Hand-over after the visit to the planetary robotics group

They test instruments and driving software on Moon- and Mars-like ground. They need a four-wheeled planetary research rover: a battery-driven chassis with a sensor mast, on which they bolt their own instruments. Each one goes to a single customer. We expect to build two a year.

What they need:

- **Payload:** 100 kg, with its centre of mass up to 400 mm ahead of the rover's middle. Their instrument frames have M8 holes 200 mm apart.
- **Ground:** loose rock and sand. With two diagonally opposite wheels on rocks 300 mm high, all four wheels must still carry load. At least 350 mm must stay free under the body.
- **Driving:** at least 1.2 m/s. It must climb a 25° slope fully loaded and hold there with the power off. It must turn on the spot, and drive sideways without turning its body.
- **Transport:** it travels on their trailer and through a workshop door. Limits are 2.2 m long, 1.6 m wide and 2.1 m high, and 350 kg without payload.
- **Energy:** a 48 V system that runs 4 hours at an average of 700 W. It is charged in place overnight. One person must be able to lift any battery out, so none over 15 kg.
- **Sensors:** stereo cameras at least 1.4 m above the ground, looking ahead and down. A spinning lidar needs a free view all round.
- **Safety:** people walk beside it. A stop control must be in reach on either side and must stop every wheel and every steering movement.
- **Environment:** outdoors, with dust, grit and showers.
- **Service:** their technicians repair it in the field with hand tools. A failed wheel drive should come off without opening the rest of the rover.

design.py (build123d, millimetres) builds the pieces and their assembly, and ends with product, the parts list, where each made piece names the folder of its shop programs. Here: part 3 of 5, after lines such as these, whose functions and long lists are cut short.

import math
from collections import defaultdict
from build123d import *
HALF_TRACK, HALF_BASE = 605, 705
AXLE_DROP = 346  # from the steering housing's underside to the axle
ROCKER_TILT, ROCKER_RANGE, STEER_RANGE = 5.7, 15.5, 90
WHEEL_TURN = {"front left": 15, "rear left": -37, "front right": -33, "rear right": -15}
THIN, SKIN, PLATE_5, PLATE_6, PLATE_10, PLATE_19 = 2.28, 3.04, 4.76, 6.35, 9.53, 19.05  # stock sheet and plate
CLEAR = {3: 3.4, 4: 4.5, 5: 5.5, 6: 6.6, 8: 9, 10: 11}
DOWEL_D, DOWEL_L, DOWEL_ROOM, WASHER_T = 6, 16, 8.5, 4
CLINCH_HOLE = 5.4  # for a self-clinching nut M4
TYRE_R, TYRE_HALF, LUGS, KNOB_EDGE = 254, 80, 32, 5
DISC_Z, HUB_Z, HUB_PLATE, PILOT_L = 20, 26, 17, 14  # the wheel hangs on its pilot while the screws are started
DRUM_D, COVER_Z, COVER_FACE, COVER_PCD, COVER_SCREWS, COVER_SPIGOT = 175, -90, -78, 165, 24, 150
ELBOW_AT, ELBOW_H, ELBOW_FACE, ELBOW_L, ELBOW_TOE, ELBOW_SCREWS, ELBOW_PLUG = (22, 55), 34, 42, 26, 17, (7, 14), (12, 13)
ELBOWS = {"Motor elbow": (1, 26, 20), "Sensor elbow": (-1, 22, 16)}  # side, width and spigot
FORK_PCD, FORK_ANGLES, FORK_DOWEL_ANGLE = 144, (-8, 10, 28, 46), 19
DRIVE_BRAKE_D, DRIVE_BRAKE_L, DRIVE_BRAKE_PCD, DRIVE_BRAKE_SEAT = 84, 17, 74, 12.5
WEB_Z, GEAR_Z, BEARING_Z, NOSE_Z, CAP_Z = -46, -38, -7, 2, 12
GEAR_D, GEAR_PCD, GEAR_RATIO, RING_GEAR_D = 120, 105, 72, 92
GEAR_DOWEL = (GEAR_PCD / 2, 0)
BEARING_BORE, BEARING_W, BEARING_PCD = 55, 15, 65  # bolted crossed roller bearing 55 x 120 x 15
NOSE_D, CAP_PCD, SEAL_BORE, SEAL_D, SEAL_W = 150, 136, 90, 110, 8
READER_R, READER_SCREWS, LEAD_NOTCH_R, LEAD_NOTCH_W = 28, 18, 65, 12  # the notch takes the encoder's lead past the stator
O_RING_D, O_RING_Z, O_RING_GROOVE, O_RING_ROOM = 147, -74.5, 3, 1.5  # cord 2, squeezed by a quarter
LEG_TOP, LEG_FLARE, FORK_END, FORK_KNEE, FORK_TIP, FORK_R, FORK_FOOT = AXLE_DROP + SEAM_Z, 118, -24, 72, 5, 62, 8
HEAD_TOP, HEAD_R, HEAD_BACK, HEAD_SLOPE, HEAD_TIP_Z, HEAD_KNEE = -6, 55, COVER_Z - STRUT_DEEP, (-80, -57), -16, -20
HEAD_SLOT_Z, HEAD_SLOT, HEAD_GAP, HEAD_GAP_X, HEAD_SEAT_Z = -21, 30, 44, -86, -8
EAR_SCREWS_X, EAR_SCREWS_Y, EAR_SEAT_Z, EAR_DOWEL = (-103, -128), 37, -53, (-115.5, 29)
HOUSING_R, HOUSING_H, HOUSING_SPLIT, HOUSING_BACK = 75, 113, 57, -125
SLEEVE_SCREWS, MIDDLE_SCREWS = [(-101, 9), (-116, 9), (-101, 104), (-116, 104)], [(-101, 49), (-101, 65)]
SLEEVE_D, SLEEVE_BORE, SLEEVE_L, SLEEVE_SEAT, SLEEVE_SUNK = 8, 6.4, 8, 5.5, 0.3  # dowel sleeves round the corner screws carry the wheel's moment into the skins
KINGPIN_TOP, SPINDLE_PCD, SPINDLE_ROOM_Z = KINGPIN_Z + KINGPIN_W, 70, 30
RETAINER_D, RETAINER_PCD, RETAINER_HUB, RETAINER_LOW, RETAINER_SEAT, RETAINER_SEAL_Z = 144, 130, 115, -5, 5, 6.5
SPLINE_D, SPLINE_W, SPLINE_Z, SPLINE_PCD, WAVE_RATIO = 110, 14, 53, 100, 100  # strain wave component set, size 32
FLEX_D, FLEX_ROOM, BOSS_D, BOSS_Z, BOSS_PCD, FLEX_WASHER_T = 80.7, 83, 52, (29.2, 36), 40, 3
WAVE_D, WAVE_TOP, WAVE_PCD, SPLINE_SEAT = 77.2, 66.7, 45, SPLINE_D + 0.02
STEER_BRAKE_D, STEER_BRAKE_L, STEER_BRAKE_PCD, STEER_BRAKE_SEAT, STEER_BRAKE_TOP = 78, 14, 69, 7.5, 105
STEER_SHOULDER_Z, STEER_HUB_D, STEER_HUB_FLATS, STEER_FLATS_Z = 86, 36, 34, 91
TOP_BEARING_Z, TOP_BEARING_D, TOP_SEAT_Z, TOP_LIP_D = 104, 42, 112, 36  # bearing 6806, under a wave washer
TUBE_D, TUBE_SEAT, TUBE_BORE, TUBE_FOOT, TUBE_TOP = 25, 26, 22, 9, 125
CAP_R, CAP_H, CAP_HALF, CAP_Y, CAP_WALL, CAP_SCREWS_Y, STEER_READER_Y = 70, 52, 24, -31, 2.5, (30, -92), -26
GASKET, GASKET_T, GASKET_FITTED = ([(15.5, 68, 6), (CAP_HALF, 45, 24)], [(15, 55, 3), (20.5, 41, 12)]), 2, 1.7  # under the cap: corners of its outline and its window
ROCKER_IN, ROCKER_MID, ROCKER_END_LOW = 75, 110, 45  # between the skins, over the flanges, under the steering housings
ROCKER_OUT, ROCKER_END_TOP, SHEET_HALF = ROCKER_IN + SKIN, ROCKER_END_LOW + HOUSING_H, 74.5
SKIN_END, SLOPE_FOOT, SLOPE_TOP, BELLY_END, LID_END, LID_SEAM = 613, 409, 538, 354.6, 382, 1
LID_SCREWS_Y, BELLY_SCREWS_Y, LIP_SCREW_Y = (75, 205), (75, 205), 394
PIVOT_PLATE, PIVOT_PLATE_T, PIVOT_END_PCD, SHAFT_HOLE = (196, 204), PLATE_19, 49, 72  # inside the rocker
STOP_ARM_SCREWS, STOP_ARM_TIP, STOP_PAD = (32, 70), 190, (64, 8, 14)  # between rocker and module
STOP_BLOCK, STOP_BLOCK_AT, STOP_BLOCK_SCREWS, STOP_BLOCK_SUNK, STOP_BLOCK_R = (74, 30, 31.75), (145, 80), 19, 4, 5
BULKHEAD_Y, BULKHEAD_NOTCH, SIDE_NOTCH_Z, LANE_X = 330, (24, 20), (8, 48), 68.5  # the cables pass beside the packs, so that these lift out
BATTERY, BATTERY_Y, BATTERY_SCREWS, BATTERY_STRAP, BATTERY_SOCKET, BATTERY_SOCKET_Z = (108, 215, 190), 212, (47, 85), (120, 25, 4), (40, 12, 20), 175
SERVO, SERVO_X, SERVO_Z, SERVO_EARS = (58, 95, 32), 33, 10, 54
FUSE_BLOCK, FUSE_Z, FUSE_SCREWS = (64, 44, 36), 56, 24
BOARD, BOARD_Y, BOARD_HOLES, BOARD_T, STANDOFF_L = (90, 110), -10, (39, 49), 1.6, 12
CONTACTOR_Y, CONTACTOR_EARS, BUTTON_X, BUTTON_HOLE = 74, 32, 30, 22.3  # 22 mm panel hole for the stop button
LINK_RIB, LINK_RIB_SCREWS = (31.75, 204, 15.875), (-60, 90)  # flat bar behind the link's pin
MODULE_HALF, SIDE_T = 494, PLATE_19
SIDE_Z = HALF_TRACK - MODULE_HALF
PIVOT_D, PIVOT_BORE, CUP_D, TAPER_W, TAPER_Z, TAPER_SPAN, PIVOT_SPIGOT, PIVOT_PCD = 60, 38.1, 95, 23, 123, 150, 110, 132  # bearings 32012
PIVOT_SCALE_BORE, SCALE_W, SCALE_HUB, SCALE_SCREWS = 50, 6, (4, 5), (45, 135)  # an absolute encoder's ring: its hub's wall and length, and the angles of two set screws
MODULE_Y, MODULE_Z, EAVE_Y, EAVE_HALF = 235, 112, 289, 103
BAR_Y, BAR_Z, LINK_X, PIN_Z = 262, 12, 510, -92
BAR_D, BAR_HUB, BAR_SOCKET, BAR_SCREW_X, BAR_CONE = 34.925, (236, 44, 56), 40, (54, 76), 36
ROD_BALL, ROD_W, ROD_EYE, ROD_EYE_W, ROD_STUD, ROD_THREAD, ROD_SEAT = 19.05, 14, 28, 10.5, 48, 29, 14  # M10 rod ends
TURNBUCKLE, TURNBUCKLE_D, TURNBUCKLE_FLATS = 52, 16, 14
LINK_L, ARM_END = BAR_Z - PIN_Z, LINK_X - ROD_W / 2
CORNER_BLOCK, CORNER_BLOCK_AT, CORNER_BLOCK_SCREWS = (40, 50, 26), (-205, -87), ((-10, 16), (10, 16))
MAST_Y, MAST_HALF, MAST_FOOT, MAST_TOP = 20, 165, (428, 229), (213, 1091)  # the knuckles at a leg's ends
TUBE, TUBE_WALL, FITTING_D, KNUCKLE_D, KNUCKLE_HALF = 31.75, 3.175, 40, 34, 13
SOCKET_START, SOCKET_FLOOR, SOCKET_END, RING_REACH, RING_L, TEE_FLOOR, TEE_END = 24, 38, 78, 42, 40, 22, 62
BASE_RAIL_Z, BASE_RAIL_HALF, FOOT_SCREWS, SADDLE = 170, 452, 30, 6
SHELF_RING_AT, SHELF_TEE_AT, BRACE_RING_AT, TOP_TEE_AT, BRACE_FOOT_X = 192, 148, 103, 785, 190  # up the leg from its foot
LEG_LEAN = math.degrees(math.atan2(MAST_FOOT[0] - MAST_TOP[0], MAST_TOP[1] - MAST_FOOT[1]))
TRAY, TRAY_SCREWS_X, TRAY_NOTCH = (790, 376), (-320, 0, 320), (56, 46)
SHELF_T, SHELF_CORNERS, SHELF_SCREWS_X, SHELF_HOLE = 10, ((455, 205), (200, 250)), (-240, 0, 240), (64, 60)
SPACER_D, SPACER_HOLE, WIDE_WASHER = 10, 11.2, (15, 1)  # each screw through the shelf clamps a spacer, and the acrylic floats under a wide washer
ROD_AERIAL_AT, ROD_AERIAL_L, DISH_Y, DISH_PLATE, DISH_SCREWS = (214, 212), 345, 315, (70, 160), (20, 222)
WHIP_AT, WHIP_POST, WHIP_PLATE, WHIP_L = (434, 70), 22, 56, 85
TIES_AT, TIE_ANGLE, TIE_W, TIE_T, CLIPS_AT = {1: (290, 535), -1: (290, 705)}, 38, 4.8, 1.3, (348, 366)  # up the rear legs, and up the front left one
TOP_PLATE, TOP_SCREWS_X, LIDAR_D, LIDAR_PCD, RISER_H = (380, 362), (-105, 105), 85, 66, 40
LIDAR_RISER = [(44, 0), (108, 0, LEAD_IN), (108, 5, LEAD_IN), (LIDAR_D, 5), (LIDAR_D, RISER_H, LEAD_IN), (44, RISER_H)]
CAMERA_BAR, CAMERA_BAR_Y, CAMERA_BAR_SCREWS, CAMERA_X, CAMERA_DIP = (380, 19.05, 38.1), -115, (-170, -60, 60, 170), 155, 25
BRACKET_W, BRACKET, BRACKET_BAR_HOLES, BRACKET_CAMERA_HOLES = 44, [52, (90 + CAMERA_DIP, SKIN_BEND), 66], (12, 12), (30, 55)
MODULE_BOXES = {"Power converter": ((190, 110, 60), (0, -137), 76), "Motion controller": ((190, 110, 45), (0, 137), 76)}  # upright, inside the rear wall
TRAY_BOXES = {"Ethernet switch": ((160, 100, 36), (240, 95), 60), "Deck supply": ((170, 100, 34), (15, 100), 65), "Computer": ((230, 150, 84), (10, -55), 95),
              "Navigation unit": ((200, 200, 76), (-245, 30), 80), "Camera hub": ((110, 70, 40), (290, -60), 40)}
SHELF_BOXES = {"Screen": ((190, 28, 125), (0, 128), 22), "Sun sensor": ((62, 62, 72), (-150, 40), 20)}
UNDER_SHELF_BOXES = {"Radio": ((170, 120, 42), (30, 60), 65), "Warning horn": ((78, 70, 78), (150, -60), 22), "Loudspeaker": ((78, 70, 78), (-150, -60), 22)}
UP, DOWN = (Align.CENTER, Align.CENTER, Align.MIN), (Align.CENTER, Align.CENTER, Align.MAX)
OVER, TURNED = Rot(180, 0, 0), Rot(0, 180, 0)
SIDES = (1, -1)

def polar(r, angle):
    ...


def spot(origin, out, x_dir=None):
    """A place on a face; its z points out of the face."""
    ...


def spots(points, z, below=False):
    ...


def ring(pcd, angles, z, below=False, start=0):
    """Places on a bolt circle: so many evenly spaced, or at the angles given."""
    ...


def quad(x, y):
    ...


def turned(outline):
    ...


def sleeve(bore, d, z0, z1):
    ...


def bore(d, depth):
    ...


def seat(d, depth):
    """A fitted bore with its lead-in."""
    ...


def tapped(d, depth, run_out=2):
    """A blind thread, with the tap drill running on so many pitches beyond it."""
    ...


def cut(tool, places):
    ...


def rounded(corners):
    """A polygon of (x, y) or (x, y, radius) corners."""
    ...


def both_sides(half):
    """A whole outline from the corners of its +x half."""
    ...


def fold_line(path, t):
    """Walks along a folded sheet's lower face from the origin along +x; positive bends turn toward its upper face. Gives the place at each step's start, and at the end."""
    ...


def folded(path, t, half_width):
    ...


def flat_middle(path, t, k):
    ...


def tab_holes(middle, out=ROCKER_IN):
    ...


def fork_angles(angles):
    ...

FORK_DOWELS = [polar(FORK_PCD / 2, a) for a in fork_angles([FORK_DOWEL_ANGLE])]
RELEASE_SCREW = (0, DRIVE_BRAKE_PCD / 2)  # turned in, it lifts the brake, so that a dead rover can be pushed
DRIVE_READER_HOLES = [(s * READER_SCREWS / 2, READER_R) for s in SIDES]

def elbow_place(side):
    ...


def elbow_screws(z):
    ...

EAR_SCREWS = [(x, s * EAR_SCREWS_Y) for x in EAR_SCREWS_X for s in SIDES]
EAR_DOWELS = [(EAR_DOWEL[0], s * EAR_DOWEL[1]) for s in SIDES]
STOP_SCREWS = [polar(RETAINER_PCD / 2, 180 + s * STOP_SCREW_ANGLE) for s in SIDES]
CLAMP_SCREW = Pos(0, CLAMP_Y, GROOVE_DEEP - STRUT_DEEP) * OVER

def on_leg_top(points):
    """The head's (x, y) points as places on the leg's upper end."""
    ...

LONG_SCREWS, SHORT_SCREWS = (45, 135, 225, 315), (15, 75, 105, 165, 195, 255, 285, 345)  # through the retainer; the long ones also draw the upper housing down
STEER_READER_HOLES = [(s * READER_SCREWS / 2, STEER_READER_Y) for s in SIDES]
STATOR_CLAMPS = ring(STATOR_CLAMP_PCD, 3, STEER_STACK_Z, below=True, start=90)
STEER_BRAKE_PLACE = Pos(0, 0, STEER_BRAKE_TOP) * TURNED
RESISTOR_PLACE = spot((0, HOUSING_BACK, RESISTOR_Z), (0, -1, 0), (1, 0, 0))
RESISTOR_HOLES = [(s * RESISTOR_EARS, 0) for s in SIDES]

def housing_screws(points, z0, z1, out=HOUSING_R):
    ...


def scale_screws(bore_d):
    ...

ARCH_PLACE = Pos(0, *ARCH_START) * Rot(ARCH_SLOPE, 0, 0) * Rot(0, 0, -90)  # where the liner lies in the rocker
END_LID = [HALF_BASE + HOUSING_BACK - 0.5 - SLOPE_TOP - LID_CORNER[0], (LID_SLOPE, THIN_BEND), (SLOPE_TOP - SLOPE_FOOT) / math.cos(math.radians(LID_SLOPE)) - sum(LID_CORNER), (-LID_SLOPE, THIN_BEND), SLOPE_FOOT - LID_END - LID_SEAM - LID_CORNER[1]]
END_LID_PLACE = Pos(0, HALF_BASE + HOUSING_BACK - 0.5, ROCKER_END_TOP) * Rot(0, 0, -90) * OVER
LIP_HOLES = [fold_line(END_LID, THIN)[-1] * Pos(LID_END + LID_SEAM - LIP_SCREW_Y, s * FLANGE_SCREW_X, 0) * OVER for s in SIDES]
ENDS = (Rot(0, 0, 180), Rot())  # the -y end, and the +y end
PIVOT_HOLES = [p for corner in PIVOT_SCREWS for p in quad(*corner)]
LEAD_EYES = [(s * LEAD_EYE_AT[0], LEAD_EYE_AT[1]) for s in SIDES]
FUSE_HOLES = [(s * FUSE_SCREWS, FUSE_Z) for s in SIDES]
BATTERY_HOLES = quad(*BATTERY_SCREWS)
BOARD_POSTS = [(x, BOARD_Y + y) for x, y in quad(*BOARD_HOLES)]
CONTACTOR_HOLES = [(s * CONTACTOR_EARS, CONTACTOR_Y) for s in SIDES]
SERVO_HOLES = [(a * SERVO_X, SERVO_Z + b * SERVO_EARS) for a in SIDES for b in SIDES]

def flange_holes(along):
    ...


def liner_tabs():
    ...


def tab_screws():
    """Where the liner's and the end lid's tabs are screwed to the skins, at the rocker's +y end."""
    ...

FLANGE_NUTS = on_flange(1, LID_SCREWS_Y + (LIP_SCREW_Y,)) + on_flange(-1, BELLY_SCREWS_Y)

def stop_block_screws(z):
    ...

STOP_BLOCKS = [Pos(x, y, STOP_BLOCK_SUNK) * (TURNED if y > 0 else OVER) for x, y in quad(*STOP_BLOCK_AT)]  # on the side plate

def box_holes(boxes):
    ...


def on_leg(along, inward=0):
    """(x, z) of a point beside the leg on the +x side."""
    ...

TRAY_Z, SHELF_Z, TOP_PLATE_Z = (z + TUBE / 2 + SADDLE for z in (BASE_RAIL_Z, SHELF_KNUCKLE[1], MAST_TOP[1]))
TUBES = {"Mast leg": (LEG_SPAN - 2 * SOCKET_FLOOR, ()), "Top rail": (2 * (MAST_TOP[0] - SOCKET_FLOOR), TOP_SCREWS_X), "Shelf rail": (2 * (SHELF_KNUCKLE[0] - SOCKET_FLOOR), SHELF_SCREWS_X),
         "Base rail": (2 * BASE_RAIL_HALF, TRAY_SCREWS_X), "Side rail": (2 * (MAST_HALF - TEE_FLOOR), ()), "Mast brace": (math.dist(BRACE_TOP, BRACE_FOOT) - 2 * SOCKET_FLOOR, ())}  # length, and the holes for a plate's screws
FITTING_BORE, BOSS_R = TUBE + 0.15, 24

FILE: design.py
SOCKET_SCREW = spot((SOCKET_END - 18, -BOSS_R, 0), (0, -1, 0))
RING_SCREW = spot((RING_REACH, BOSS_R, 0), (0, 1, 0))
TEE_SCREWS = [spot((-BOSS_R, 0, 0), (-1, 0, 0)), spot((TEE_END - 18, 0, -BOSS_R), (0, 0, -1))]
FOOT_BORE_Z, FOOT_KNUCKLE_Z = BASE_RAIL_Z - MODULE_Z, MAST_FOOT[1] - MODULE_Z
FOOT_SCREW = spot((0, BOSS_R, FOOT_BORE_Z), (0, 1, 0))


def on_rails(along):
    return [(x, s * MAST_HALF) for s in SIDES for x in along]


def make_tube(name):
    length, holes = TUBES[name]
    with BuildPart() as tube:
        with BuildSketch(Plane.YZ):
            Circle(TUBE / 2)
            Circle(TUBE / 2 - TUBE_WALL, mode=Mode.SUBTRACT)
        extrude(amount=length / 2, both=True)
        if holes:
            cut(bore(CLEAR[5], TUBE), spots([(x, 0) for x in holes], TUBE / 2))
    return tube.part


def add_knuckle(reach):
    """Half of a swivel at the origin, on the -y side, with its neck along +x."""
    with BuildSketch(Plane.XZ) as eye:
        Circle(KNUCKLE_D / 2)
        Rectangle(reach, KNUCKLE_D - 8, align=(Align.MIN, Align.CENTER))
        Circle(CLEAR[8] / 2, mode=Mode.SUBTRACT)
    extrude(eye.sketch, amount=KNUCKLE_HALF)


def add_bosses(places):
    with Locations(*places):
        Cylinder(7, BOSS_R - TUBE / 2, align=DOWN)
    cut(bore(8, BOSS_R - 10), places)


def make_socket_eye():
    with BuildPart() as fitting:
        add_knuckle(SOCKET_START + 2)
        add(Rot(0, 90, 0) * turned([(0, SOCKET_START), (FITTING_D - 8, SOCKET_START), (FITTING_D, SOCKET_START + 10), (FITTING_D, SOCKET_END, 1), (0, SOCKET_END)]))
        add_bosses([SOCKET_SCREW])
        cut(seat(FITTING_BORE, SOCKET_END - SOCKET_FLOOR), [spot((SOCKET_END, 0, 0), (1, 0, 0))])
    return fitting.part


def make_ring_eye():
    with BuildPart() as fitting:
        add_knuckle(RING_REACH)
        with Locations((RING_REACH, 0, 0)):
            Cylinder(FITTING_D / 2, RING_L)
        add_bosses([RING_SCREW])
        cut(bore(FITTING_BORE, RING_L), [Pos(RING_REACH, 0, RING_L / 2)])
    return fitting.part


def make_tee():
    with BuildPart() as fitting:
        Cylinder(FITTING_D / 2, RING_L)
        add(Rot(0, 90, 0) * turned([(0, 0), (FITTING_D - 2, 0), (FITTING_D - 2, TEE_END, 1), (0, TEE_END)]))
        add_bosses(TEE_SCREWS)
        cut(bore(FITTING_BORE, RING_L), [Pos(0, 0, RING_L / 2)])
        cut(seat(FITTING_BORE, TEE_END - TEE_FLOOR), [spot((TEE_END, 0, 0), (1, 0, 0))])
    return fitting.part


def make_mast_foot():
    post = FOOT_KNUCKLE_Z - SOCKET_START
    with BuildPart() as foot:
        Box(FITTING_D - 2, 2 * FOOT_SCREWS + 16, 8, align=UP)
        Box(FITTING_D - 2, FITTING_D, post, align=UP)
        with BuildSketch(Plane.XZ):
            with Locations((0, FOOT_KNUCKLE_Z)):
                Circle(KNUCKLE_D / 2)
                Rectangle(KNUCKLE_D - 8, SOCKET_START + 2, align=(Align.CENTER, Align.MAX))
                Circle(CLEAR[8] / 2, mode=Mode.SUBTRACT)
        extrude(amount=KNUCKLE_HALF)
        add_bosses([FOOT_SCREW])
        cut(bore(FITTING_BORE, FITTING_D), [spot((FITTING_D / 2, 0, FOOT_BORE_Z), (1, 0, 0))])
        cut(bore(CLEAR[6], 8), spots([(0, s * FOOT_SCREWS) for s in SIDES], 8))
    return foot.part


def make_saddle():
    """Its flat top is z = 0."""
    with BuildPart() as saddle:
        Box(30, 22, SADDLE + 3, align=DOWN)
        with Locations((0, 0, -SADDLE - TUBE / 2)):
            Cylinder(TUBE / 2, 30, rotation=(0, 90, 0), mode=Mode.SUBTRACT)
        Hole(CLEAR[5] / 2)
    return saddle.part

def make_tray():
    with BuildPart() as tray:
        with BuildSketch():
            RectangleRounded(*TRAY, 12)
            with Locations(*[(s * BRACE_FOOT_X, -TRAY[1] / 2) for s in SIDES]):
                RectangleRounded(TRAY_NOTCH[0], 2 * TRAY_NOTCH[1], 6, mode=Mode.SUBTRACT)
        extrude(amount=PLATE_5)
        cut(bore(CLEAR[5], PLATE_5), spots(on_rails(TRAY_SCREWS_X) + box_holes(TRAY_BOXES), PLATE_5))
    return tray.part


DISH_HOLES = [(s * DISH_SCREWS[0], DISH_SCREWS[1]) for s in SIDES]
SHELF_CABLE_HOLE = (-70, 110)
AERIALS = quad(*ROD_AERIAL_AT) + [WHIP_AT]


def make_shelf():
    (x0, y0), (x1, y1) = SHELF_CORNERS
    with BuildPart() as shelf:
        with BuildSketch():
            add(rounded(both_sides([(x1, -y1, 500), (x0, -y0, 45), (x0, y0, 45), (x1, y1, 500)])))
            with Locations(*quad(on_leg(SHELF_RING_AT + 16)[0], MAST_HALF)):
                RectangleRounded(*SHELF_HOLE, 12, mode=Mode.SUBTRACT)
        extrude(amount=SHELF_T)
        cut(bore(SPACER_HOLE, SHELF_T), spots(on_rails(SHELF_SCREWS_X) + box_holes(SHELF_BOXES) + box_holes(UNDER_SHELF_BOXES) + DISH_HOLES, SHELF_T))
        cut(bore(16.5, SHELF_T), spots(AERIALS + [SHELF_CABLE_HOLE], SHELF_T))
    return shelf.part


def make_dish_plate():
    """The antenna's stud stands on the origin."""
    with BuildPart() as plate:
        with BuildSketch():
            with Locations((0, DISH_PLATE[0] / 2 - DISH_PLATE[1] / 2 + 7)):
                RectangleRounded(DISH_PLATE[0], DISH_PLATE[1] - 14, 14)
        extrude(amount=PLATE_6)
        cut(bore(16.5, PLATE_6), [Pos(0, 0, PLATE_6)])  # for a 5/8-11 stud
        cut(bore(5, PLATE_6), spots([(x, y - DISH_Y) for x, y in DISH_HOLES], PLATE_6))
    return plate.part


def make_top_plate():
    with BuildPart() as plate:
        with BuildSketch():
            RectangleRounded(*TOP_PLATE, 12)
            for turn, far in ((0, 150), (90, 138), (180, 150)):
                add(Rot(0, 0, turn) * rounded([(70, -34, 8), (far, -92, 8), (far, 92, 8), (70, 34, 8)]), mode=Mode.SUBTRACT)
            with Locations((0, CAMERA_BAR_Y + 28)):
                SlotOverall(180, 18, mode=Mode.SUBTRACT)
        extrude(amount=PLATE_5)
        cut(bore(CLEAR[5], PLATE_5), spots(on_rails(TOP_SCREWS_X) + [(x, CAMERA_BAR_Y) for x in CAMERA_BAR_SCREWS], PLATE_5) + ring(LIDAR_PCD, 4, PLATE_5, start=45))
    return plate.part


def make_lidar_riser():
    with BuildPart() as riser:
        add(turned(LIDAR_RISER))
        cut(bore(CLEAR[5], RISER_H), ring(LIDAR_PCD, 4, RISER_H, start=45))
    return riser.part


def bracket_screws():
    return [spot((s * CAMERA_X + e * BRACKET_BAR_HOLES[0], CAMERA_BAR[1] / 2, -BRACKET_BAR_HOLES[1] - 4), (0, 1, 0)) for s in SIDES for e in SIDES]


def make_camera_bar():
    with BuildPart() as bar:
        Box(*CAMERA_BAR, align=DOWN)
        cut(tapped(5, 9), spots([(x, 0) for x in CAMERA_BAR_SCREWS], 0))
        cut(tapped(4, 10.5), bracket_screws())
    return bar.part


CAMERA_SEAT = fold_line(BRACKET, SKIN)[2]


def make_camera_bracket():
    with BuildPart() as bracket:
        add(folded(BRACKET, SKIN, BRACKET_W / 2))
        cut(bore(CLEAR[4], SKIN), spots([(BRACKET_BAR_HOLES[1], s * BRACKET_BAR_HOLES[0]) for s in SIDES], SKIN) + [CAMERA_SEAT * Pos(x, 0, SKIN) for x in BRACKET_CAMERA_HOLES])
    return bracket.part


def make_camera():
    """It hangs under z = 0 and looks along -x."""
    with BuildPart() as camera:
        Box(74, 44, 29, align=(Align.MIN, Align.CENTER, Align.MAX))
        chamfer(camera.edges().filter_by(Axis.X), 2)
        cut(bore(4, 7), spots([(x, 0) for x in BRACKET_CAMERA_HOLES], 0))
    return camera.part


def make_camera_lens():
    with BuildPart() as lens:
        add(spot((0, 0, -14.5), (-1, 0, 0)) * turned([(0, 0), (27, 0), (27, 16), (32, 18), (32, 34), (42, 38), (42, 48), (36, 48), (30, 42), (0, 44)]))
    return lens.part


def make_lidar_base():
    with BuildPart() as base:
        add(turned([(0, 0), (LIDAR_D, 0, 1), (LIDAR_D, 64, 1), (LIDAR_D - 5, 64), (LIDAR_D - 5, 66), (0, 66)]))
        cut(bore(5, 14), ring(LIDAR_PCD, 4, 0, below=True, start=45))
    return base.part


def make_lidar_head(window=False):
    with BuildPart() as head:
        add(turned([(0, 66), (LIDAR_D, 66, 1), (LIDAR_D, 146, 3), (0, 148)]))
        with BuildSketch(Plane.YZ.offset(LIDAR_D / 2 - 9)):
            with Locations((0, 98)):
                RectangleRounded(42, 42, 16)
        extrude(amount=10, mode=Mode.INTERSECT if window else Mode.SUBTRACT)
    return head.part


def make_rod_aerial_base():
    return turned([(0, -24), (16, -24), (16, 0), (24, 0), (24, 70), (21.1, 70), (21.1, 45), (0, 45)])


def make_rod_aerial():
    return turned([(0, 45), (21, 45), (21, ROD_AERIAL_L - 18), (24, ROD_AERIAL_L - 18), (24, ROD_AERIAL_L, 2), (0, ROD_AERIAL_L)])


def make_whip_aerial():
    foot, tip = WHIP_POST + 2, WHIP_POST + WHIP_L
    with BuildPart() as whip:
        add(turned([(0, -24), (16, -24), (16, 0), (22, 0), (22, foot + 8, 2), (6, foot + 8), (6, foot + 30), (1.6, foot + 30), (1.6, tip), (5, tip), (5, tip + 5, 1), (0, tip + 5)]))
        with Locations((0, 0, WHIP_POST)):  # ground plate
            Box(WHIP_PLATE, WHIP_PLATE, 2, align=UP)
    return whip.part


def make_cable_tie():
    """Drawn round a tube along z, and round the cables on its +x side."""
    with BuildSketch() as bundle:
        Circle(TUBE / 2)
        with Locations((TUBE / 2 + 1, 0)):
            Circle(5.7)
        make_hull()
    with BuildPart() as tie:
        with BuildSketch():
            offset(bundle.sketch, TIE_T)
        extrude(amount=TIE_W / 2, both=True)
        with Locations((0, TUBE / 2 + 2.8, 0)):
            Box(8, 5.6, 7.9)
        extrude(bundle.sketch, amount=4, both=True, mode=Mode.SUBTRACT)
    return tie.part


def make_hose_clip():
    with BuildPart() as clip:
        add(sleeve(TUBE, TUBE + 1.6, -4.5, 4.5))
        with Locations(spot((TUBE / 2 + 5, -8, 0), (0, 1, 0))):  # worm and its housing
            Cylinder(4.8, 16, align=UP)
            Cylinder(3.5, 24, align=UP)
    return clip.part


def make_dish_antenna():
    return turned([(15.9, 0), (64, 0), (76, 12), (130, 22), (140, 36), (186, 40), (186, 48), (170, 57), (120, 67), (60, 72), (0, 73), (0, 18), (15.9, 18)])


def make_dish_screw():
    with BuildPart() as screw:
        with BuildSketch():
            RegularPolygon(12, 6, major_radius=False)
        extrude(amount=10)
        add(bore(15.9, 20))
    return screw.part


def make_box(name):
    """A bought unit that stands on z = 0, with two M5 threads underneath."""
    (x, y, z), _, half = {**MODULE_BOXES, **TRAY_BOXES, **SHELF_BOXES, **UNDER_SHELF_BOXES}[name]
    with BuildPart() as unit:
        if name == "Screen":
            Box(2 * half + 16, 40, 12, align=UP)
            Cylinder(10, 90, align=UP)
            with Locations((0, 18, 76)):
                Box(x, y, z, align=UP)
            with Locations((0, 18 + y / 2, 76 + z / 2 + 6)):
                Box(x - 24, 4, z - 34, mode=Mode.SUBTRACT)
        elif name in ("Warning horn", "Loudspeaker"):
            Box(2 * half + 16, 30, 12, align=UP)
            add(spot((0, y / 2, z / 2 + 5), (0, -1, 0)) * turned([(0, 0), (40, 0, 3), (44, 28), (x, y - 8), (x, y), (x - 6, y), (30, 32), (0, 32)]))
        else:
            with BuildSketch():
                RectangleRounded(x, y, 5)
            extrude(amount=z)
            chamfer(unit.edges().group_by(Axis.Z)[-1], 2)
            if name in ("Navigation unit", "Deck supply"):  # cooling fins
                with Locations((0, 0, z)):
                    with GridLocations(12, 1, int(x / 12) - 2, 1):
                        Box(7, y, z / 3, align=DOWN, mode=Mode.SUBTRACT)
        cut(bore(5, 11), spots([(s * half, 0) for s in SIDES], 0, below=True))
    return unit.part


# ======================================================================== Standard parts
STANDOFF_HOLE = 4.2
CAP_HEADS = {3: (5.5, 2.5), 4: (7, 3), 5: (8.5, 4), 6: (10, 5), 8: (13, 6), 10: (16, 8)}  # head, key
HEX_HEADS, LOW_HEADS = {10: (16, 6.4)}, {8: (13, 5)}  # across flats or head, and height
BUTTON_HEADS = {4: (7.6, 2.5), 5: (9.5, 3), 6: (10.5, 4), 8: (14, 5), 10: (17.5, 6)}
# Locked: screws whose grip is too short to keep them tight on rough ground, and those that turn, carry a plain nut or hold a setting. It also seals the threads that pass through a drive's cover and hub.
LOCKED = {"Button": ((4, 8), (4, 10), (5, 12), (6, 12), (6, 20), (8, 16), (8, 35), (10, 16)), "Cap": ((4, 8), (4, 10), (4, 20), (4, 25), (5, 25), (6, 20), (8, 25)),
          "Hex": ((10, 30), (10, 40)), "Low": ((8, 12),), "Set": ((3, 4), (8, 8))}
BALL_BEARINGS = {"6902": (15, 19.2, 28, 7), "6805": (25, 28.8, 37, 7), "6806": (30, 33.8, 42, 7)}  # bore, inner ring, outside, width


def screw_name(kind, d, length):
    return f"{kind} screw M{d}x{length}" + " with thread lock" * ((d, length) in LOCKED[kind])


def make_bolt(d, length):
    flats, high = HEX_HEADS[d]
    with BuildPart() as bolt:
        add(turned([(0, -length), (d, -length, 0.06 * d), (d, 0), (flats, 0), (flats + 2.5, 1), (flats + 2.5, high - 1), (flats, high), (0, high)]))
        with BuildSketch():
            RegularPolygon(flats / 2, 6, major_radius=False)
        extrude(amount=length, both=True, mode=Mode.INTERSECT)
    return bolt.part


def make_screw(kind, d, length):
    if kind == "Hex":
        return make_bolt(d, length)
    with BuildPart() as screw:
        if kind == "Set":
            high, key = 0, d / 2
            add(turned([(0, -length), (d, -length, min(0.6, 0.12 * d)), (d, 0), (0, 0)]))
        elif kind in ("Cap", "Low"):
            head, key = (CAP_HEADS if kind == "Cap" else LOW_HEADS)[d]
            high = d if kind == "Cap" else key
            add(turned([(0, -length), (d, -length, 0.12 * d), (d, 0), (head, 0), (head, high, 0.1 * d), (0, high)]))
        else:
            high, (head, key) = 0.55 * d, BUTTON_HEADS[d]
            add(turned([(0, -length), (d, -length, 0.12 * d), (d, 0), (head, 0), (head, 0.15 * high), (0.8 * head, 0.65 * high), (0.48 * head, high), (0, high)]))
        with BuildSketch(Plane.XY.offset(high)):
            RegularPolygon(key / 2, 6, major_radius=False)
        extrude(amount=-0.4 * d, mode=Mode.SUBTRACT)
    return screw.part


def make_nut(d, flats, high):
    with BuildPart() as nut:
        with BuildSketch():
            RegularPolygon(flats / 2, 6, major_radius=False)
            Circle(d / 2, mode=Mode.SUBTRACT)
        extrude(amount=high)
    return nut.part


def make_shelf_spacer():
    with BuildPart() as spacer:
        add(turned([(5.3, 0, 0.15), (SPACER_D, 0, 0.2), (SPACER_D, SHELF_T, 0.2), (5.3, SHELF_T, 0.15)]))
    return spacer.part


def make_rail_nut():
    """M5, with a nylon insert: liquid thread lock would craze the shelf."""
    with BuildPart() as nut:
        add(make_nut(5, 8, 4.7))
        add(turned([(5, 4.7), (7.5, 4.7), (7.5, 6.2, 0.55), (5, 6.2)]))
    return nut.part


def make_bearing_ring(size, outer):
    bore_d, ring_d, d, width = BALL_BEARINGS[size]
    return turned([(ring_d + 0.1, 0), (d, 0, 0.3), (d, width, 0.3), (ring_d + 0.1, width)]) if outer else sleeve(bore_d, ring_d, 0, width)


def make_clinch_nut():
    return turned([(4, -0.9), (CLINCH_HOLE, -0.9), (CLINCH_HOLE, 0), (7.9, 0), (7.9, 2), (4, 2)])


def make_o_ring(d):
    with BuildPart() as o_ring:
        Torus(d / 2 + 1, 1)
    return o_ring.part


def make_dowel():
    return turned([(0, 0), (DOWEL_D, 0, 0.6), (DOWEL_D, DOWEL_L, 0.6), (0, DOWEL_L)])


def make_grommet(hole):
    return turned([(hole - 6, -2), (hole + 0.5, -2), (hole + 2, 0), (hole, 0), (hole, PLATE_10), (hole + 7, PLATE_10), (hole + 7, PLATE_10 + 2), (hole - 6, PLATE_10 + 2)])


def make_tube_plug():
    inside = TUBE - 2 * TUBE_WALL + 0.08
    return turned([(0, -10), (inside, -10, 1), (inside, 0), (TUBE, 0), (TUBE, 2, 1), (0, 2)])


def make_cable_bush(hole, length=8):
    return turned([(hole - 1.6, -length), (hole + 0.08, -length, 0.3), (hole + 0.08, 0), (hole + 3, 0), (hole + 3, 1), (hole - 1.6, 1, 0.6)])


# ======================================================================== Where the pieces go, and in which order
PLACES, BODIES, ORDER, JOINS, JOINTS, COUPLES, DRIVES, CABLES = defaultdict(list), defaultdict(list), [], [], [], [], [], []
X, Y, Z = Vector(1, 0, 0), Vector(0, 1, 0), Vector(0, 0, 1)
INWARD, OUTWARD = spot((0, 0, 0), -X, -Y), spot((0, 0, 0), X, Y)  # z across the rocker, y up
REARWARD, FORWARD = spot((0, 0, 0), Y, -X), spot((0, 0, 0), -Y, X)  # z along the rover, y up


def point(frame, *xyz):
    return list((frame * Pos(*xyz)).position)


def heading(frame, way):
    return list((frame * Pos(way)).position - frame.position)


def lifted(z):
    return Pos(0, 0, z)


class Bench:
    """A sub-assembly: it places copies in its frame, on its body, and keeps the order in which they go in."""

    def __init__(self, name, frame, body):
        self.name, self.frame, self.body, self.steps = name, frame, body, []

    def place(self, piece, at=Pos(), body=None):
        PLACES[piece].append(self.frame * at)
        BODIES[body or self.body].append(last(piece))
        return last(piece)

    def step(self, copies, way, travel):
        """way: where it comes from, or a list of moves from its place outward."""
        how = {"path": [heading(self.frame, move) for move in way]} if isinstance(way, list) else {"from": heading(self.frame, way), "travel": travel}
        self.steps.append({"put": copies, **(how if self.steps else {})})
        return copies

    def put(self, piece, at=Pos(), way=Z, travel=150, body=None):
        return self.step([self.place(piece, at, body)], way, travel)[0]

    def unit(self, parts, at=Pos(), way=Z, travel=150):
        """The parts of one bought unit, as {piece: body}."""
        return self.step([self.place(piece, at, body) for piece, body in parts.items()], way, travel)

    def bearing(self, name, at, way, inner, outer, travel=150):
        return self.unit({f"{name} inner ring": inner, f"{name} outer ring": outer}, at, way, travel)

    def fit(self, piece, places, travel=40, body=None):
        """Small parts, each along the z of its place."""
        by_way, copies = defaultdict(list), [self.place(piece, at, body) for at in places]
        for copy, at in zip(copies, places):
            by_way[tuple(round(v, 6) for v in heading(at, Z))].append(copy)
        for way, row in by_way.items():
            self.step(row, Vector(way), travel)
        return copies

    def screws(self, kind, d, length, places, body=None):
        return self.fit(screw_name(kind, d, length), places, length + 12, body)

    def sheet(self, piece, at, nuts):
        """A folded sheet, with its clinch nuts pressed in."""
        sheet = self.put(piece, at)
        for nut in self.fit("Clinch nut", [at * place for place in nuts], 10):
            join("press", nut, sheet)
        return self

    def tie(self, at, tube):
        copy = self.place("Cable tie", at)
        self.steps.append({"put": [copy], "in_place": "tied"})
        join("tie", copy, tube)

    def close(self):
        ORDER.append({"group": self.name, "steps": self.steps})
        return ["@" + self.name]

    def take(self, other, way=Z, travel=300):
        self.step(other.close(), way, travel)


def last(piece):
    return f"{piece}-{len(PLACES[piece])}"


def join(how, *copies):
    JOINS.append([*copies, how])


def hinge(name, on, moves, frame, way, **more):
    JOINTS.append({"name": name, "type": "hinge", "on": on, "moves": moves, "at": point(frame, 0, 0, 0), "axis": heading(frame, way), **more})


def route(body, frame, corners, radius):
    """A cable's way along straight runs with round bends."""
    p = [Vector(c) for c in corners]
    ways = [(b - a).normalized() for a, b in zip(p, p[1:])]
    stops = [(p[0], ways[0])]
    for corner, before, after in zip(p[1:], ways, ways[1:]):
        reach = radius * math.tan(math.radians(before.get_angle(after) / 2))
        stops += [(corner - before * reach, before), (corner + after * reach, after)]
    stops.append((p[-1], ways[-1]))
    return [[body, point(frame, *at), heading(frame, way)] for k, (at, way) in enumerate(stops) if k == 0 or (at - stops[k - 1][0]).length > 1]


def cable(d, colour, *legs):
    """legs: (body, frame, corners), one after the other."""
    CABLES.append({"d": d, "finish": f"{colour} rubber", "through": [stop for leg in legs for stop in route(*leg, 3 * d)]})


def solve(gap, low, high):
    for _ in range(50):
        middle = (low + high) / 2
        low, high = (middle, high) if gap(middle) * gap(low) > 0 else (low, middle)
    return low


def bar_frame(angle):
    return Pos(0, BAR_Y, BAR_Z) * REARWARD * Rot(0, 0, angle)


def link_ends(side, bar, tilt):
    return (bar_frame(bar) * Pos(-side * LINK_X, 0, 0)).position, (Rot(tilt, 0, 0) * Pos(side * LINK_X, BAR_Y, PIN_Z)).position


def link_gap(side, bar, tilt):
    top, foot = link_ends(side, bar, tilt)
    return (top - foot).length - LINK_L


def follow(side, tilt):
    """The bar's angle and the other rocker's tilt."""
    bar = solve(lambda a: link_gap(side, a, tilt), 0, -side * tilt * 0.7)
    return bar, solve(lambda t: link_gap(-side, bar, t), -tilt - 4, -tilt + 4)


BAR_ANGLE, RIGHT_TILT = follow(1, -ROCKER_TILT)
TILT = {1: -ROCKER_TILT, -1: RIGHT_TILT}
SIDE_NAME, END_NAME = {1: "left", -1: "right"}, {-1: "front", 1: "rear"}


def module_frame():
    a, b, c = ((Rot(TILT[side], 0, 0) * Pos(side * HALF_TRACK, end * HALF_BASE, ROCKER_END_LOW - AXLE_DROP)).position for side, end in ((-1, -1), (1, 1), (-1, 1)))
    up = (b - a).cross(c - a).normalized()
    axle_height = TYRE_R * math.sqrt(1 - up.X**2) + KNOB_EDGE * abs(up.X)
    return Plane(up * (a.dot(up) - axle_height), x_dir=X - up * up.X, z_dir=up).location.inverse()


MODULE = module_frame()


def side_frame(side, tilt=0):
    """In the middle of a rocker, with x outward."""
    return MODULE * Pos(side * HALF_TRACK, 0, 0) * Rot(tilt, 0, 0) * Rot(0, 0, 90 - 90 * side)


def build_hub_drive(corner, frame):
    strut, wheel, rotor = f"{corner} strut", f"{corner} wheel", f"{corner} drive rotor"
    turn = Rot(0, 0, WHEEL_TURN[corner])

    spindle = Bench(f"{corner} drive rotor", frame, rotor)
    shaft = spindle.put("Drive shaft")
    spindle.put("Key", way=X, travel=20)
    cup = spindle.put("Rotor cup", way=-Z)
    magnets = spindle.put("Drive rotor", way=-Z)
    scale = spindle.put("Drive encoder ring")
    join("press", shaft, cup), join("glue", cup, magnets), join("glue", cup, scale)

    back = Bench(f"{corner} drive cover", frame, strut)
    cover = back.put("Drive cover")
    back.put("Cover O-ring", lifted(O_RING_Z))
    rear_bearing = back.bearing("Rotor bearing", lifted(COVER_FACE - 7), Z, rotor, strut)
    back.unit({"Drive brake": strut, "Drive brake disc": rotor}, lifted(COVER_FACE))
    back.screws("Cap", 4, 20, ring(DRIVE_BRAKE_PCD, 3, COVER_FACE + DRIVE_BRAKE_SEAT, start=30))
    back.screws("Set", 8, 8, spots([RELEASE_SCREW], COVER_Z, below=True))
    for dowel in back.fit("Dowel", [at * lifted(-DOWEL_L / 2) for at in spots(FORK_DOWELS, COVER_Z, below=True)]):
        join("press", dowel, cover)

    nose = Bench(f"{corner} seal cap", frame, strut)
    join("press", nose.put("Seal cap"), nose.put("Hub seal", lifted(10)))

    drive = Bench(f"{corner} hub drive", frame, strut)
    housing = drive.put("Drive housing")
    join("press", drive.put("Dowel", Pos(*GEAR_DOWEL, WEB_Z)), housing)
    front_bearing = drive.bearing("Rotor bearing", lifted(WEB_Z), -Z, rotor, strut)
    drive.put("Drive encoder head", Pos(0, READER_R, WEB_Z) * TURNED, -Z)
    drive.screws("Cap", 3, 8, spots(DRIVE_READER_HOLES, WEB_Z - 2, below=True))
    stator = drive.put("Drive stator", way=-Z)
    join("glue", stator, housing), join("press", front_bearing[1], housing), join("press", rear_bearing[1], cover)
    drive.take(spindle, -Z)
    drive.take(back, -Z)
    drive.screws("Cap", 4, 16, ring(COVER_PCD, COVER_SCREWS, COVER_Z + 5, below=True, start=7.5))
    for name, (side, *_) in ELBOWS.items():
        drive.fit(name, [elbow_place(side)])
        drive.screws("Cap", 3, 45, [elbow_place(side) * at for at in elbow_screws(ELBOW_FACE - 3)])
    sun, carrier, _ = drive.step([drive.place("Sun gear", body=rotor), drive.place("Planet carrier", turn, wheel), drive.place("Ring gear")], Z, 150)
    drive.step([drive.place("Wheel bearing inner ring", turn, wheel), drive.place("Wheel bearing outer ring")], Z, 150)
    drive.screws("Cap", 5, 50, ring(GEAR_PCD, 8, BEARING_Z + BEARING_W - 5.4, start=22.5))
    drive.put("Output hub", turn, body=wheel)
    drive.screws("Cap", 5, 25, [turn * at for at in ring(BEARING_PCD, 8, HUB_Z - 6)], wheel)
    drive.put("Cap O-ring", lifted(NOSE_Z + O_RING_ROOM / 2))
    drive.take(nose)
    drive.screws("Cap", 4, 12, ring(CAP_PCD, 8, CAP_Z - 5))

    leg = drive.put("Strut leg", lifted(COVER_Z), -Z)
    drive.screws("Cap", 6, 16, ring(FORK_PCD, fork_angles(FORK_ANGLES), COVER_Z - FORK_FOOT, below=True))
    drive.fit("Cable clamp", [lifted(COVER_Z) * CLAMP_SCREW])
    drive.screws("Cap", 4, 10, [lifted(COVER_Z) * CLAMP_SCREW * lifted(3)])
    for dowel in drive.fit("Dowel", [lifted(COVER_Z) * at * lifted(-DOWEL_L / 2) for at in on_leg_top(EAR_DOWELS)]):
        join("press", dowel, leg)

    hinge(wheel, strut, wheel, frame, Z * (1 if "left" in corner else -1))
    hinge(rotor, strut, rotor, frame, Z * (1 if "left" in corner else -1))
    COUPLES.append({"follows": rotor, "drive": wheel, "ratio": GEAR_RATIO, "between": [sun, carrier], "unit": True})
    DRIVES.append({"joint": wheel, "by": [stator, magnets], "rated": 160, "peak": 300, "speed": 312, "brake": True})
    return drive


def fit_scale(bench, piece, at, bore_d, body):
    bench.fit(piece, [at], 30, body)
    bench.screws("Set", 3, SCALE_HUB[0], [at * screw for screw in scale_screws(bore_d)], body)


def build_steering(corner, frame, outward, rocker):
    """frame: the housing's; outward: the strut's, within it."""
    strut, rotor, joint = f"{corner} strut", f"{corner} steering rotor", f"{corner} steering"

    kingpin = Bench(f"{corner} kingpin", frame, strut)
    spindle, tube = kingpin.put("Steering spindle"), kingpin.put("Cable tube")
    join("press", tube, spindle)
    kingpin.bearing("Kingpin bearing", Pos(), -Z, strut, rocker)

    gland = Bench(f"{corner} retainer", frame * outward, rocker)
    join("press", gland.put("Bearing retainer"), gland.put("Hub seal", lifted(RETAINER_SEAL_Z) * OVER, -Z))

    core = Bench(f"{corner} steering rotor", frame, rotor)
    generator = core.put("Wave generator")
    join("press", core.bearing("Tube bearing", lifted(SPLINE_Z), Z, strut, rotor)[1], generator)
    shaft = core.put("Steering shaft")
    core.screws("Cap", 4, 25, ring(WAVE_PCD, 6, STEER_SHOULDER_Z))
    magnets = core.put("Steering rotor")
    join("glue", shaft, magnets)

    top = Bench(f"{corner} upper housing", frame, rocker)
    upper = top.put("Upper steering housing")
    top.put("Wave washer", lifted(TOP_BEARING_Z + 7), -Z)
    top.bearing("Top bearing", lifted(TOP_BEARING_Z), -Z, rotor, rocker)
    top.step([top.place("Steering brake", STEER_BRAKE_PLACE), top.place("Steering brake disc", STEER_BRAKE_PLACE * Rot(0, 0, 90), rotor)], -Z, 150)
    top.screws("Cap", 3, 12, [STEER_BRAKE_PLACE * at for at in ring(STEER_BRAKE_PCD, 3, STEER_BRAKE_SEAT, start=30)])
    stator = top.put("Steering stator", way=-Z)
    top.fit("Stator washer", STATOR_CLAMPS)
    top.screws("Cap", 4, 8, [at * lifted(1) for at in STATOR_CLAMPS])

    neck = Bench(f"{corner} strut head", frame * outward, strut)
    head = neck.put("Strut head")
    neck.screws("Low", 8, 12, spots(STOP_SCREWS, HEAD_TOP))

    unit = Bench(f"{corner} steering unit", frame, rocker)
    unit.put("Lower steering housing")
    unit.take(kingpin, -Z, 200)
    unit.take(gland, -Z, 60)
    unit.screws("Cap", 5, 16, ring(RETAINER_PCD, SHORT_SCREWS, RETAINER_SEAT, below=True))
    output = unit.put("Flexspline", body=strut)
    unit.put("Flexspline washer", body=strut)
    unit.screws("Cap", 6, 20, ring(BOSS_PCD, 8, BOSS_Z[1] + FLEX_WASHER_T), strut)
    unit.put("Circular spline")
    unit.screws("Cap", 5, 25, ring(SPLINE_PCD, 12, SPLINE_Z + SPLINE_W, start=15))
    unit.take(core)
    unit.take(top)
    unit.screws("Cap", 5, 65, ring(RETAINER_PCD, LONG_SCREWS, RETAINER_SEAT, below=True))
    unit.put("Seal collar", way=-Z, body=strut)
    unit.take(neck, -Z)
    unit.screws("Cap", 5, 25, ring(SPINDLE_PCD, 12, HEAD_SLOT_Z, below=True, start=15), strut)
    fit_scale(unit, "Steering encoder ring", lifted(HOUSING_H + 1), TUBE_D, strut)
    unit.put("Steering encoder head", Pos(0, STEER_READER_Y, HOUSING_H))
    unit.screws("Cap", 3, 8, spots(STEER_READER_HOLES, HOUSING_H + 2))
    join("press", *unit.fit("Cable bush", [lifted(TUBE_TOP)], 60, strut), tube)
    join("press", *unit.fit("Head grommet", [outward * lifted(HEAD_SLOT_Z) * OVER], 60, strut), head)
    join("glue", *unit.fit("Channel plug", [spot((0, HOUSING_BACK, 0), -Y, X)]), upper)
    unit.fit("Braking resistor", [RESISTOR_PLACE])
    unit.screws("Cap", 4, 12, [RESISTOR_PLACE * at for at in spots(RESISTOR_HOLES, 3)])

    hinge(joint, rocker, strut, frame, Z, range=[-STEER_RANGE, STEER_RANGE])
    hinge(rotor, rocker, rotor, frame, Z)
    COUPLES.append({"follows": rotor, "drive": joint, "ratio": -WAVE_RATIO, "between": [generator, output], "unit": True})
    DRIVES.append({"joint": joint, "by": [stator, magnets], "rated": 95, "peak": 250, "speed": 60, "brake": True})
    return unit


AXLE = lifted(-AXLE_DROP) * OUTWARD  # the drive's frame in the strut's


def corners_of(side):
    """For both ends of a rocker: the corner's name, the turn to that end, and the housing's and the strut's places in the rocker."""
    return [(f"{END_NAME[e * side]} {SIDE_NAME[side]}", end, end * Pos(0, HALF_BASE, ROCKER_END_LOW), Pos(0, e * HALF_BASE, ROCKER_END_LOW)) for e, end in zip((-1, 1), ENDS)]


def tab_nuts(middles):
    return [at * OVER for middle in middles for at in tab_holes(middle, ROCKER_IN - THIN)]

def build_rocker(side):
    body, frame = f"{SIDE_NAME[side]} rocker", side_frame(side, TILT[side])
    inner, outer, bottom = Pos(-ROCKER_OUT, 0, 0) * OUTWARD, Pos(ROCKER_OUT, 0, 0) * INWARD, -ROCKER_MID - THIN

    floor = Bench(f"{body} belly", frame, body)
    belly = floor.put("Belly", lifted(bottom))
    for post in floor.fit("Standoff", spots(BOARD_POSTS, bottom)):
        join("press", post, belly)
    floor.put("Stop board", Pos(0, BOARD_Y, bottom + STANDOFF_L))
    floor.screws("Cap", 3, 8, spots(BOARD_POSTS, bottom + STANDOFF_L + BOARD_T))
    floor.put("Contactor", Pos(0, CONTACTOR_Y, -ROCKER_MID))
    floor.screws("Button", 4, 10, spots(CONTACTOR_HOLES, bottom, below=True))
    for place in (end * Pos(0, BATTERY_Y, 0) for end in ENDS):
        join("glue", floor.put("Battery tray", place * lifted(-ROCKER_MID)), belly)
        floor.put("Battery pack", place * lifted(SKIN - ROCKER_MID), travel=250)
        floor.screws("Button", 5, 16, [place * at for at in spots(BATTERY_HOLES, bottom, below=True)])

    rocker = Bench(body, frame, body)
    rocker.sheet(f"{SIDE_NAME[side].capitalize()} inner skin", inner, FLANGE_NUTS)
    rocker.put("Inner pivot plate", inner * lifted(SKIN), X)
    rocker.screws("Button", 5, 12, [inner * at for at in spots(PIVOT_HOLES, 0, below=True)])
    rocker.put("Fuse block", inner * Pos(0, FUSE_Z, SKIN + PIVOT_PLATE_T), X)
    rocker.screws("Cap", 4, 12, [inner * at for at in spots(FUSE_HOLES, SKIN + PIVOT_PLATE_T + 6)])
    rib, arm = inner * Pos(side * BAR_Y, 0, 0), inner * OVER
    rocker.put("Link rib", rib * lifted(SKIN), X)
    rocker.screws("Button", 6, 12, [rib * at for at in spots([(0, z) for z in LINK_RIB_SCREWS], 0, below=True)])
    rocker.put("Stop arm", arm, -X)
    rocker.screws("Cap", 10, 35, [arm * at for at in spots(quad(*STOP_ARM_SCREWS), PLATE_19)])
    rocker.fit("Lead eye", [inner * at for at in spots(LEAD_EYES, SKIN)])
    rocker.screws("Button", 4, 8, [inner * at for at in spots(LEAD_EYES, 0, below=True)])
    shaft = rocker.put("Pivot shaft", INWARD, -X, 250)
    for bush in rocker.fit("Cross hole bush", [spot((0, s * PIVOT_D / 2, 0), Y * s) for s in SIDES]):
        join("press", bush, shaft)
    rocker.put("Outer pivot plate", outer * lifted(SKIN), X)
    rocker.screws("Cap", 5, 16, [outer * lifted(SKIN) * at for at in ring(PIVOT_END_PCD, 8, 6, below=True, start=22.5)])
    side_screws, sleeves = [], []
    for corner, end, housing, strut in corners_of(side):
        wall = Bench(f"{corner} bulkhead", frame * end * Pos(0, BULKHEAD_Y, 0) * REARWARD, body)
        wall.put("Bulkhead")
        wall.fit("Servo drive", spots([(s * SERVO_X, SERVO_Z) for s in SIDES], PLATE_10 / 2))
        wall.screws("Cap", 4, 12, spots(SERVO_HOLES, PLATE_10 / 2 + 3))
        rocker.take(wall, X)
        rocker.take(Bench(f"{corner} liner", frame, body).sheet("Arch liner", end * ARCH_PLACE, tab_nuts(liner_tabs())), X, 200)
        rocker.take(build_steering(corner, frame * housing, housing.inverse() * strut, body), X, 320)
        for half, heights in (("Lower", (0, HOUSING_SPLIT)), ("Upper", (HOUSING_SPLIT, HOUSING_H))):
            sleeves.append((last(f"{half} steering housing"), [housing * at for at in housing_screws(SLEEVE_SCREWS, *heights, ROCKER_OUT - SLEEVE_SUNK)]))
        side_screws += [(6, length, [housing * at for at in housing_screws(points, 0, HOUSING_H, ROCKER_OUT)]) for length, points in ((12, MIDDLE_SCREWS), (20, SLEEVE_SCREWS))]
        side_screws.append((4, 8, [end * at for at in tab_screws()[:-2]]))
    rocker.take(Bench(f"{body} outer skin", frame, body).sheet("Outer skin", outer, FLANGE_NUTS), X, 150)
    rocker.screws("Button", 5, 12, [outer * at for at in spots(PIVOT_HOLES, 0, below=True)])
    for half, places in sleeves:
        for copy in rocker.fit("Dowel sleeve", places, 20):
            join("press", copy, half)
    for d, length, places in side_screws:
        rocker.screws("Button", d, length, places)
    rocker.take(floor, -Z)
    rocker.screws("Button", 4, 8, spots(flange_holes(BELLY_SCREWS_Y), bottom, below=True))
    rocker.screws("Button", 4, 16, spots(flange_holes([BULKHEAD_Y]), bottom, below=True))

    end_lids = []  # their edges, and the liners', are bedded in sealant
    for corner, end, housing, strut in corners_of(side):
        rocker.take(build_hub_drive(corner, frame * strut * AXLE), -Z, 150)
        rocker.screws("Cap", 8, 30, [strut * at for at in spots(EAR_SCREWS, EAR_SEAT_Z)], f"{corner} strut")
        rocker.put("Cap gasket", housing * lifted(HOUSING_H))
        rocker.put("Cable cap", housing * lifted(HOUSING_H + GASKET_FITTED))
        rocker.screws("Cap", 3, 12, [housing * at for at in spots([(0, y) for y in CAP_SCREWS_Y], HOUSING_H + GASKET_FITTED + 4)])
        rocker.take(Bench(f"{corner} end lid", frame, body).sheet("End lid", end * END_LID_PLACE, tab_nuts([flat_middle(END_LID, THIN, 0)])), Z, 150)
        rocker.screws("Button", 4, 8, [end * at for at in tab_screws()[-2:] + [END_LID_PLACE * hole for hole in LIP_HOLES]])
        end_lids.append((end, last("End lid")))

    top = Bench(f"{body} lid", frame * lifted(ROCKER_MID), body)
    top.put("Rocker lid")
    top.unit({"Stop button": body, "Stop button head": body}, Pos(BUTTON_X, 0, THIN))
    top.put("Stop button nut", Pos(BUTTON_X, 0, 0) * OVER, -Z)
    rocker.take(top)
    rocker.screws("Button", 4, 8, spots(flange_holes(LID_SCREWS_Y), -bottom))
    rocker.screws("Button", 4, 16, spots(flange_holes([BULKHEAD_Y]), -bottom))
    for end, end_lid in end_lids:
        join("glue", rocker.put("Seam seal", end * Pos(0, LID_END + LID_SEAM / 2, -bottom), travel=20), end_lid)
    return rocker


def build_side_plate(side):
    plate = Bench(f"{SIDE_NAME[side]} side plate", side_frame(side) * INWARD, "module")
    plate.put("Side plate", lifted(SIDE_Z))
    housing = plate.put("Pivot housing", travel=250)
    plate.screws("Cap", 8, 30, ring(PIVOT_PCD, 6, SIDE_Z + SIDE_T + 12))
    join("press", plate.bearing("Pivot bearing", lifted(TAPER_Z), -Z, f"{SIDE_NAME[side]} rocker", "module")[1], housing)
    join("press", plate.put("Pivot seal", lifted(SIDE_Z + 0.5), -Z), housing)
    for k, at in enumerate(STOP_BLOCKS, 1):
        stop = Bench(f"{SIDE_NAME[side]} stop {k}", plate.frame * lifted(SIDE_Z) * at, "module")
        join("glue", stop.put("Stop block"), stop.put("Stop pad", way=-Y))
        plate.take(stop, -Z, 60)
        plate.screws("Cap", 10, 35, [lifted(SIDE_Z) * at * screw for screw in stop_block_screws(STOP_BLOCK[2] - 11)])
    block = Pos(-side * CORNER_BLOCK_AT[0], CORNER_BLOCK_AT[1], SIDE_Z) * TURNED
    plate.put("Camera block", block, -Z)
    plate.screws("Cap", 5, 25, [block * at for at in spots(CORNER_BLOCK_SCREWS, CORNER_BLOCK[2] - 10)])
    plate.fit("Hazard camera", [block * spot((0, -CORNER_BLOCK[1] / 2, CORNER_BLOCK[2] / 2), -Y)])
    return plate, housing


def build_differential():
    frame = MODULE * bar_frame(BAR_ANGLE)
    bar = Bench("differential", frame, "bar")
    hub = bar.put("Bar hub")
    for bush in bar.fit("Bar bush", [face * lifted(BAR_HUB[1] / 2) for face in (Pos(), OVER)]):
        join("press", bush, hub)
    for side in SIDES:
        name, arm = f"{SIDE_NAME[side]} link", spot((0, 0, 0), X * -side, Y)
        bar.put("Bar arm", arm, X * -side)
        bar.screws("Cap", 6, 55, [arm * spot((BAR_HUB[2] / 2, 0, z), X) for z in BAR_SCREW_X])
        top, foot = link_ends(side, BAR_ANGLE, TILT[side])
        along = (top - foot).normalized()
        link = Bench(name, MODULE * spot(top, along, X - along * along.X), name)
        here = link.frame.inverse()
        link.put("Turnbuckle", lifted(-LINK_L / 2))
        for hand, end, ball, body in (("Right", Pos(), frame * arm * lifted(LINK_X), "bar"), ("Left", lifted(-LINK_L) * TURNED, MODULE * spot(foot, X), f"{SIDE_NAME[side]} rocker")):
            way = Vector(heading(end, Z))
            link.put(f"{hand}-hand jam nut", end * lifted((TURNBUCKLE - LINK_L) / 2), way, 20)
            link.step([link.place(f"{hand}-hand rod end", end * Rot(0, 0, 90)), link.place(f"{hand}-hand rod end ball", here * ball * Rot(90, 0, 0), body)], way, 50)
        bar.take(link, X * -side, 40)
        bar.screws("Hex", 10, 30, [arm * lifted(LINK_X + ROD_W / 2)])
        JOINTS.append({"name": name, "type": "ball", "on": "bar", "moves": name, "at": point(MODULE, *top), "axis": heading(MODULE, along)})
    return bar


def screw_through(bench, places, length, shelf, kind="Button"):
    """Screws M5; in the shelf each has a spacer and a wide washer."""
    if shelf:
        bench.fit("Shelf spacer", [at * lifted(-SHELF_T) for at in places], 150)
        bench.fit("Shelf washer", places, 150)
    bench.screws(kind, 5, length, [at * lifted(WIDE_WASHER[1] * shelf) for at in places])


def add_boxes(bench, boxes, plate, thickness, length, shelf=False):
    """Bought units on a plate's +z face, screwed from behind."""
    for name, (_, (x, y), _) in boxes.items():
        bench.put(name, plate * Pos(x, y, thickness), Vector(heading(plate, Z)), 250)
    screw_through(bench, [plate * at for at in spots(box_holes(boxes), 0, below=True)], length, shelf)


def eye_at(centre, toward, half):
    """A fitting with its knuckle at (x, z) and its neck toward another such point; its half of the knuckle lies on the side half (+1 or -1) of y."""
    neck = Vector(toward[0] - centre[0], 0, toward[1] - centre[1]).normalized()
    return spot((centre[0], 0, centre[1]), neck.cross(Y * -half), neck)


def mirrored(side, *points):
    return [(side * x, z) for x, z in points]


def put_fitting(bench, piece, at, way, set_screws):
    bench.put(piece, at, way, 100)
    tighten(bench, at, set_screws)


def tighten(bench, at, set_screws):
    bench.screws("Set", 8, 8, [at * screw * lifted(TUBE / 2 + 8 - BOSS_R) for screw in set_screws])


def bolt_knuckles(bench, frame, centres, out=5):
    bench.screws("Button", 8, 35, [frame * spot((x, -KNUCKLE_HALF, z), -Y) for x, z in centres])
    for x, z in centres:
        bench.put("Knuckle nut", frame * spot((x, KNUCKLE_HALF, z), Y), [Vector(heading(frame, move)) for move in (Y * 22, X * math.copysign(out, x))])


def build_strut_tube(name, piece, frame, a, b):
    """A tube with a swivel socket on each end, between two knuckles."""
    rail = Bench(name, frame, "module")
    rail.put(piece, Pos((a[0] + b[0]) / 2, 0, (a[1] + b[1]) / 2) * Rot(0, -math.degrees(math.atan2(b[1] - a[1], b[0] - a[0])), 0))
    for here, there in ((a, b), (b, a)):
        at = eye_at(here, there, -1)
        put_fitting(rail, "Swivel socket", at, Vector(heading(at, -X)), [SOCKET_SCREW])
    return rail


MAST = MODULE * Pos(0, MAST_Y, 0)
FRAMES = {"front": Pos(0, -MAST_HALF, 0), "rear": Rot(0, 0, 180) * Pos(0, -MAST_HALF, 0)}  # the mast's two frames, with -y outward
CAMERA_BRACKETS = [spot((s * CAMERA_X, CAMERA_BAR_Y + CAMERA_BAR[1] / 2, TOP_PLATE_Z - 4), Y, -Z) for s in SIDES]


def bolt_to_rails(bench, along, z, thickness, length, shelf=False):
    """Screws through a plate and its rails; a second saddle under each rail keeps the nut from denting it."""
    screw_through(bench, spots(on_rails(along), z + thickness), length, shelf, "Cap" if shelf else "Button")
    for piece in ("Saddle", "Rail nut"):
        for s in SIDES:
            bench.step([bench.place(piece, Pos(x, s * MAST_HALF, z - TUBE - 2 * SADDLE) * OVER) for x in along], [Z * (-22 if shelf else -18), Y * 90 * s], 0)


def lay_plate(bench, plate, along, z):
    """A metal plate on the saddles of two rails."""
    bench.fit("Saddle", spots(on_rails(along), z))
    bench.take(plate, Z, 250)
    bolt_to_rails(bench, along, z, PLATE_5, 55)


def leg_place(side, end, along):
    """On a leg's axis, with z up the leg and x toward the mast's middle."""
    x, z = on_leg(along)
    dx, dz = polar(1, 90 + LEG_LEAN)
    return spot((side * x, end * MAST_HALF, z), (side * dx, 0, dz), (-side * dz, 0, dx))


def tie_place(side, along):
    """On a rear leg, with x toward its cables."""
    return leg_place(side, 1, along) * Rot(0, 0, side * (TIE_ANGLE - 90))
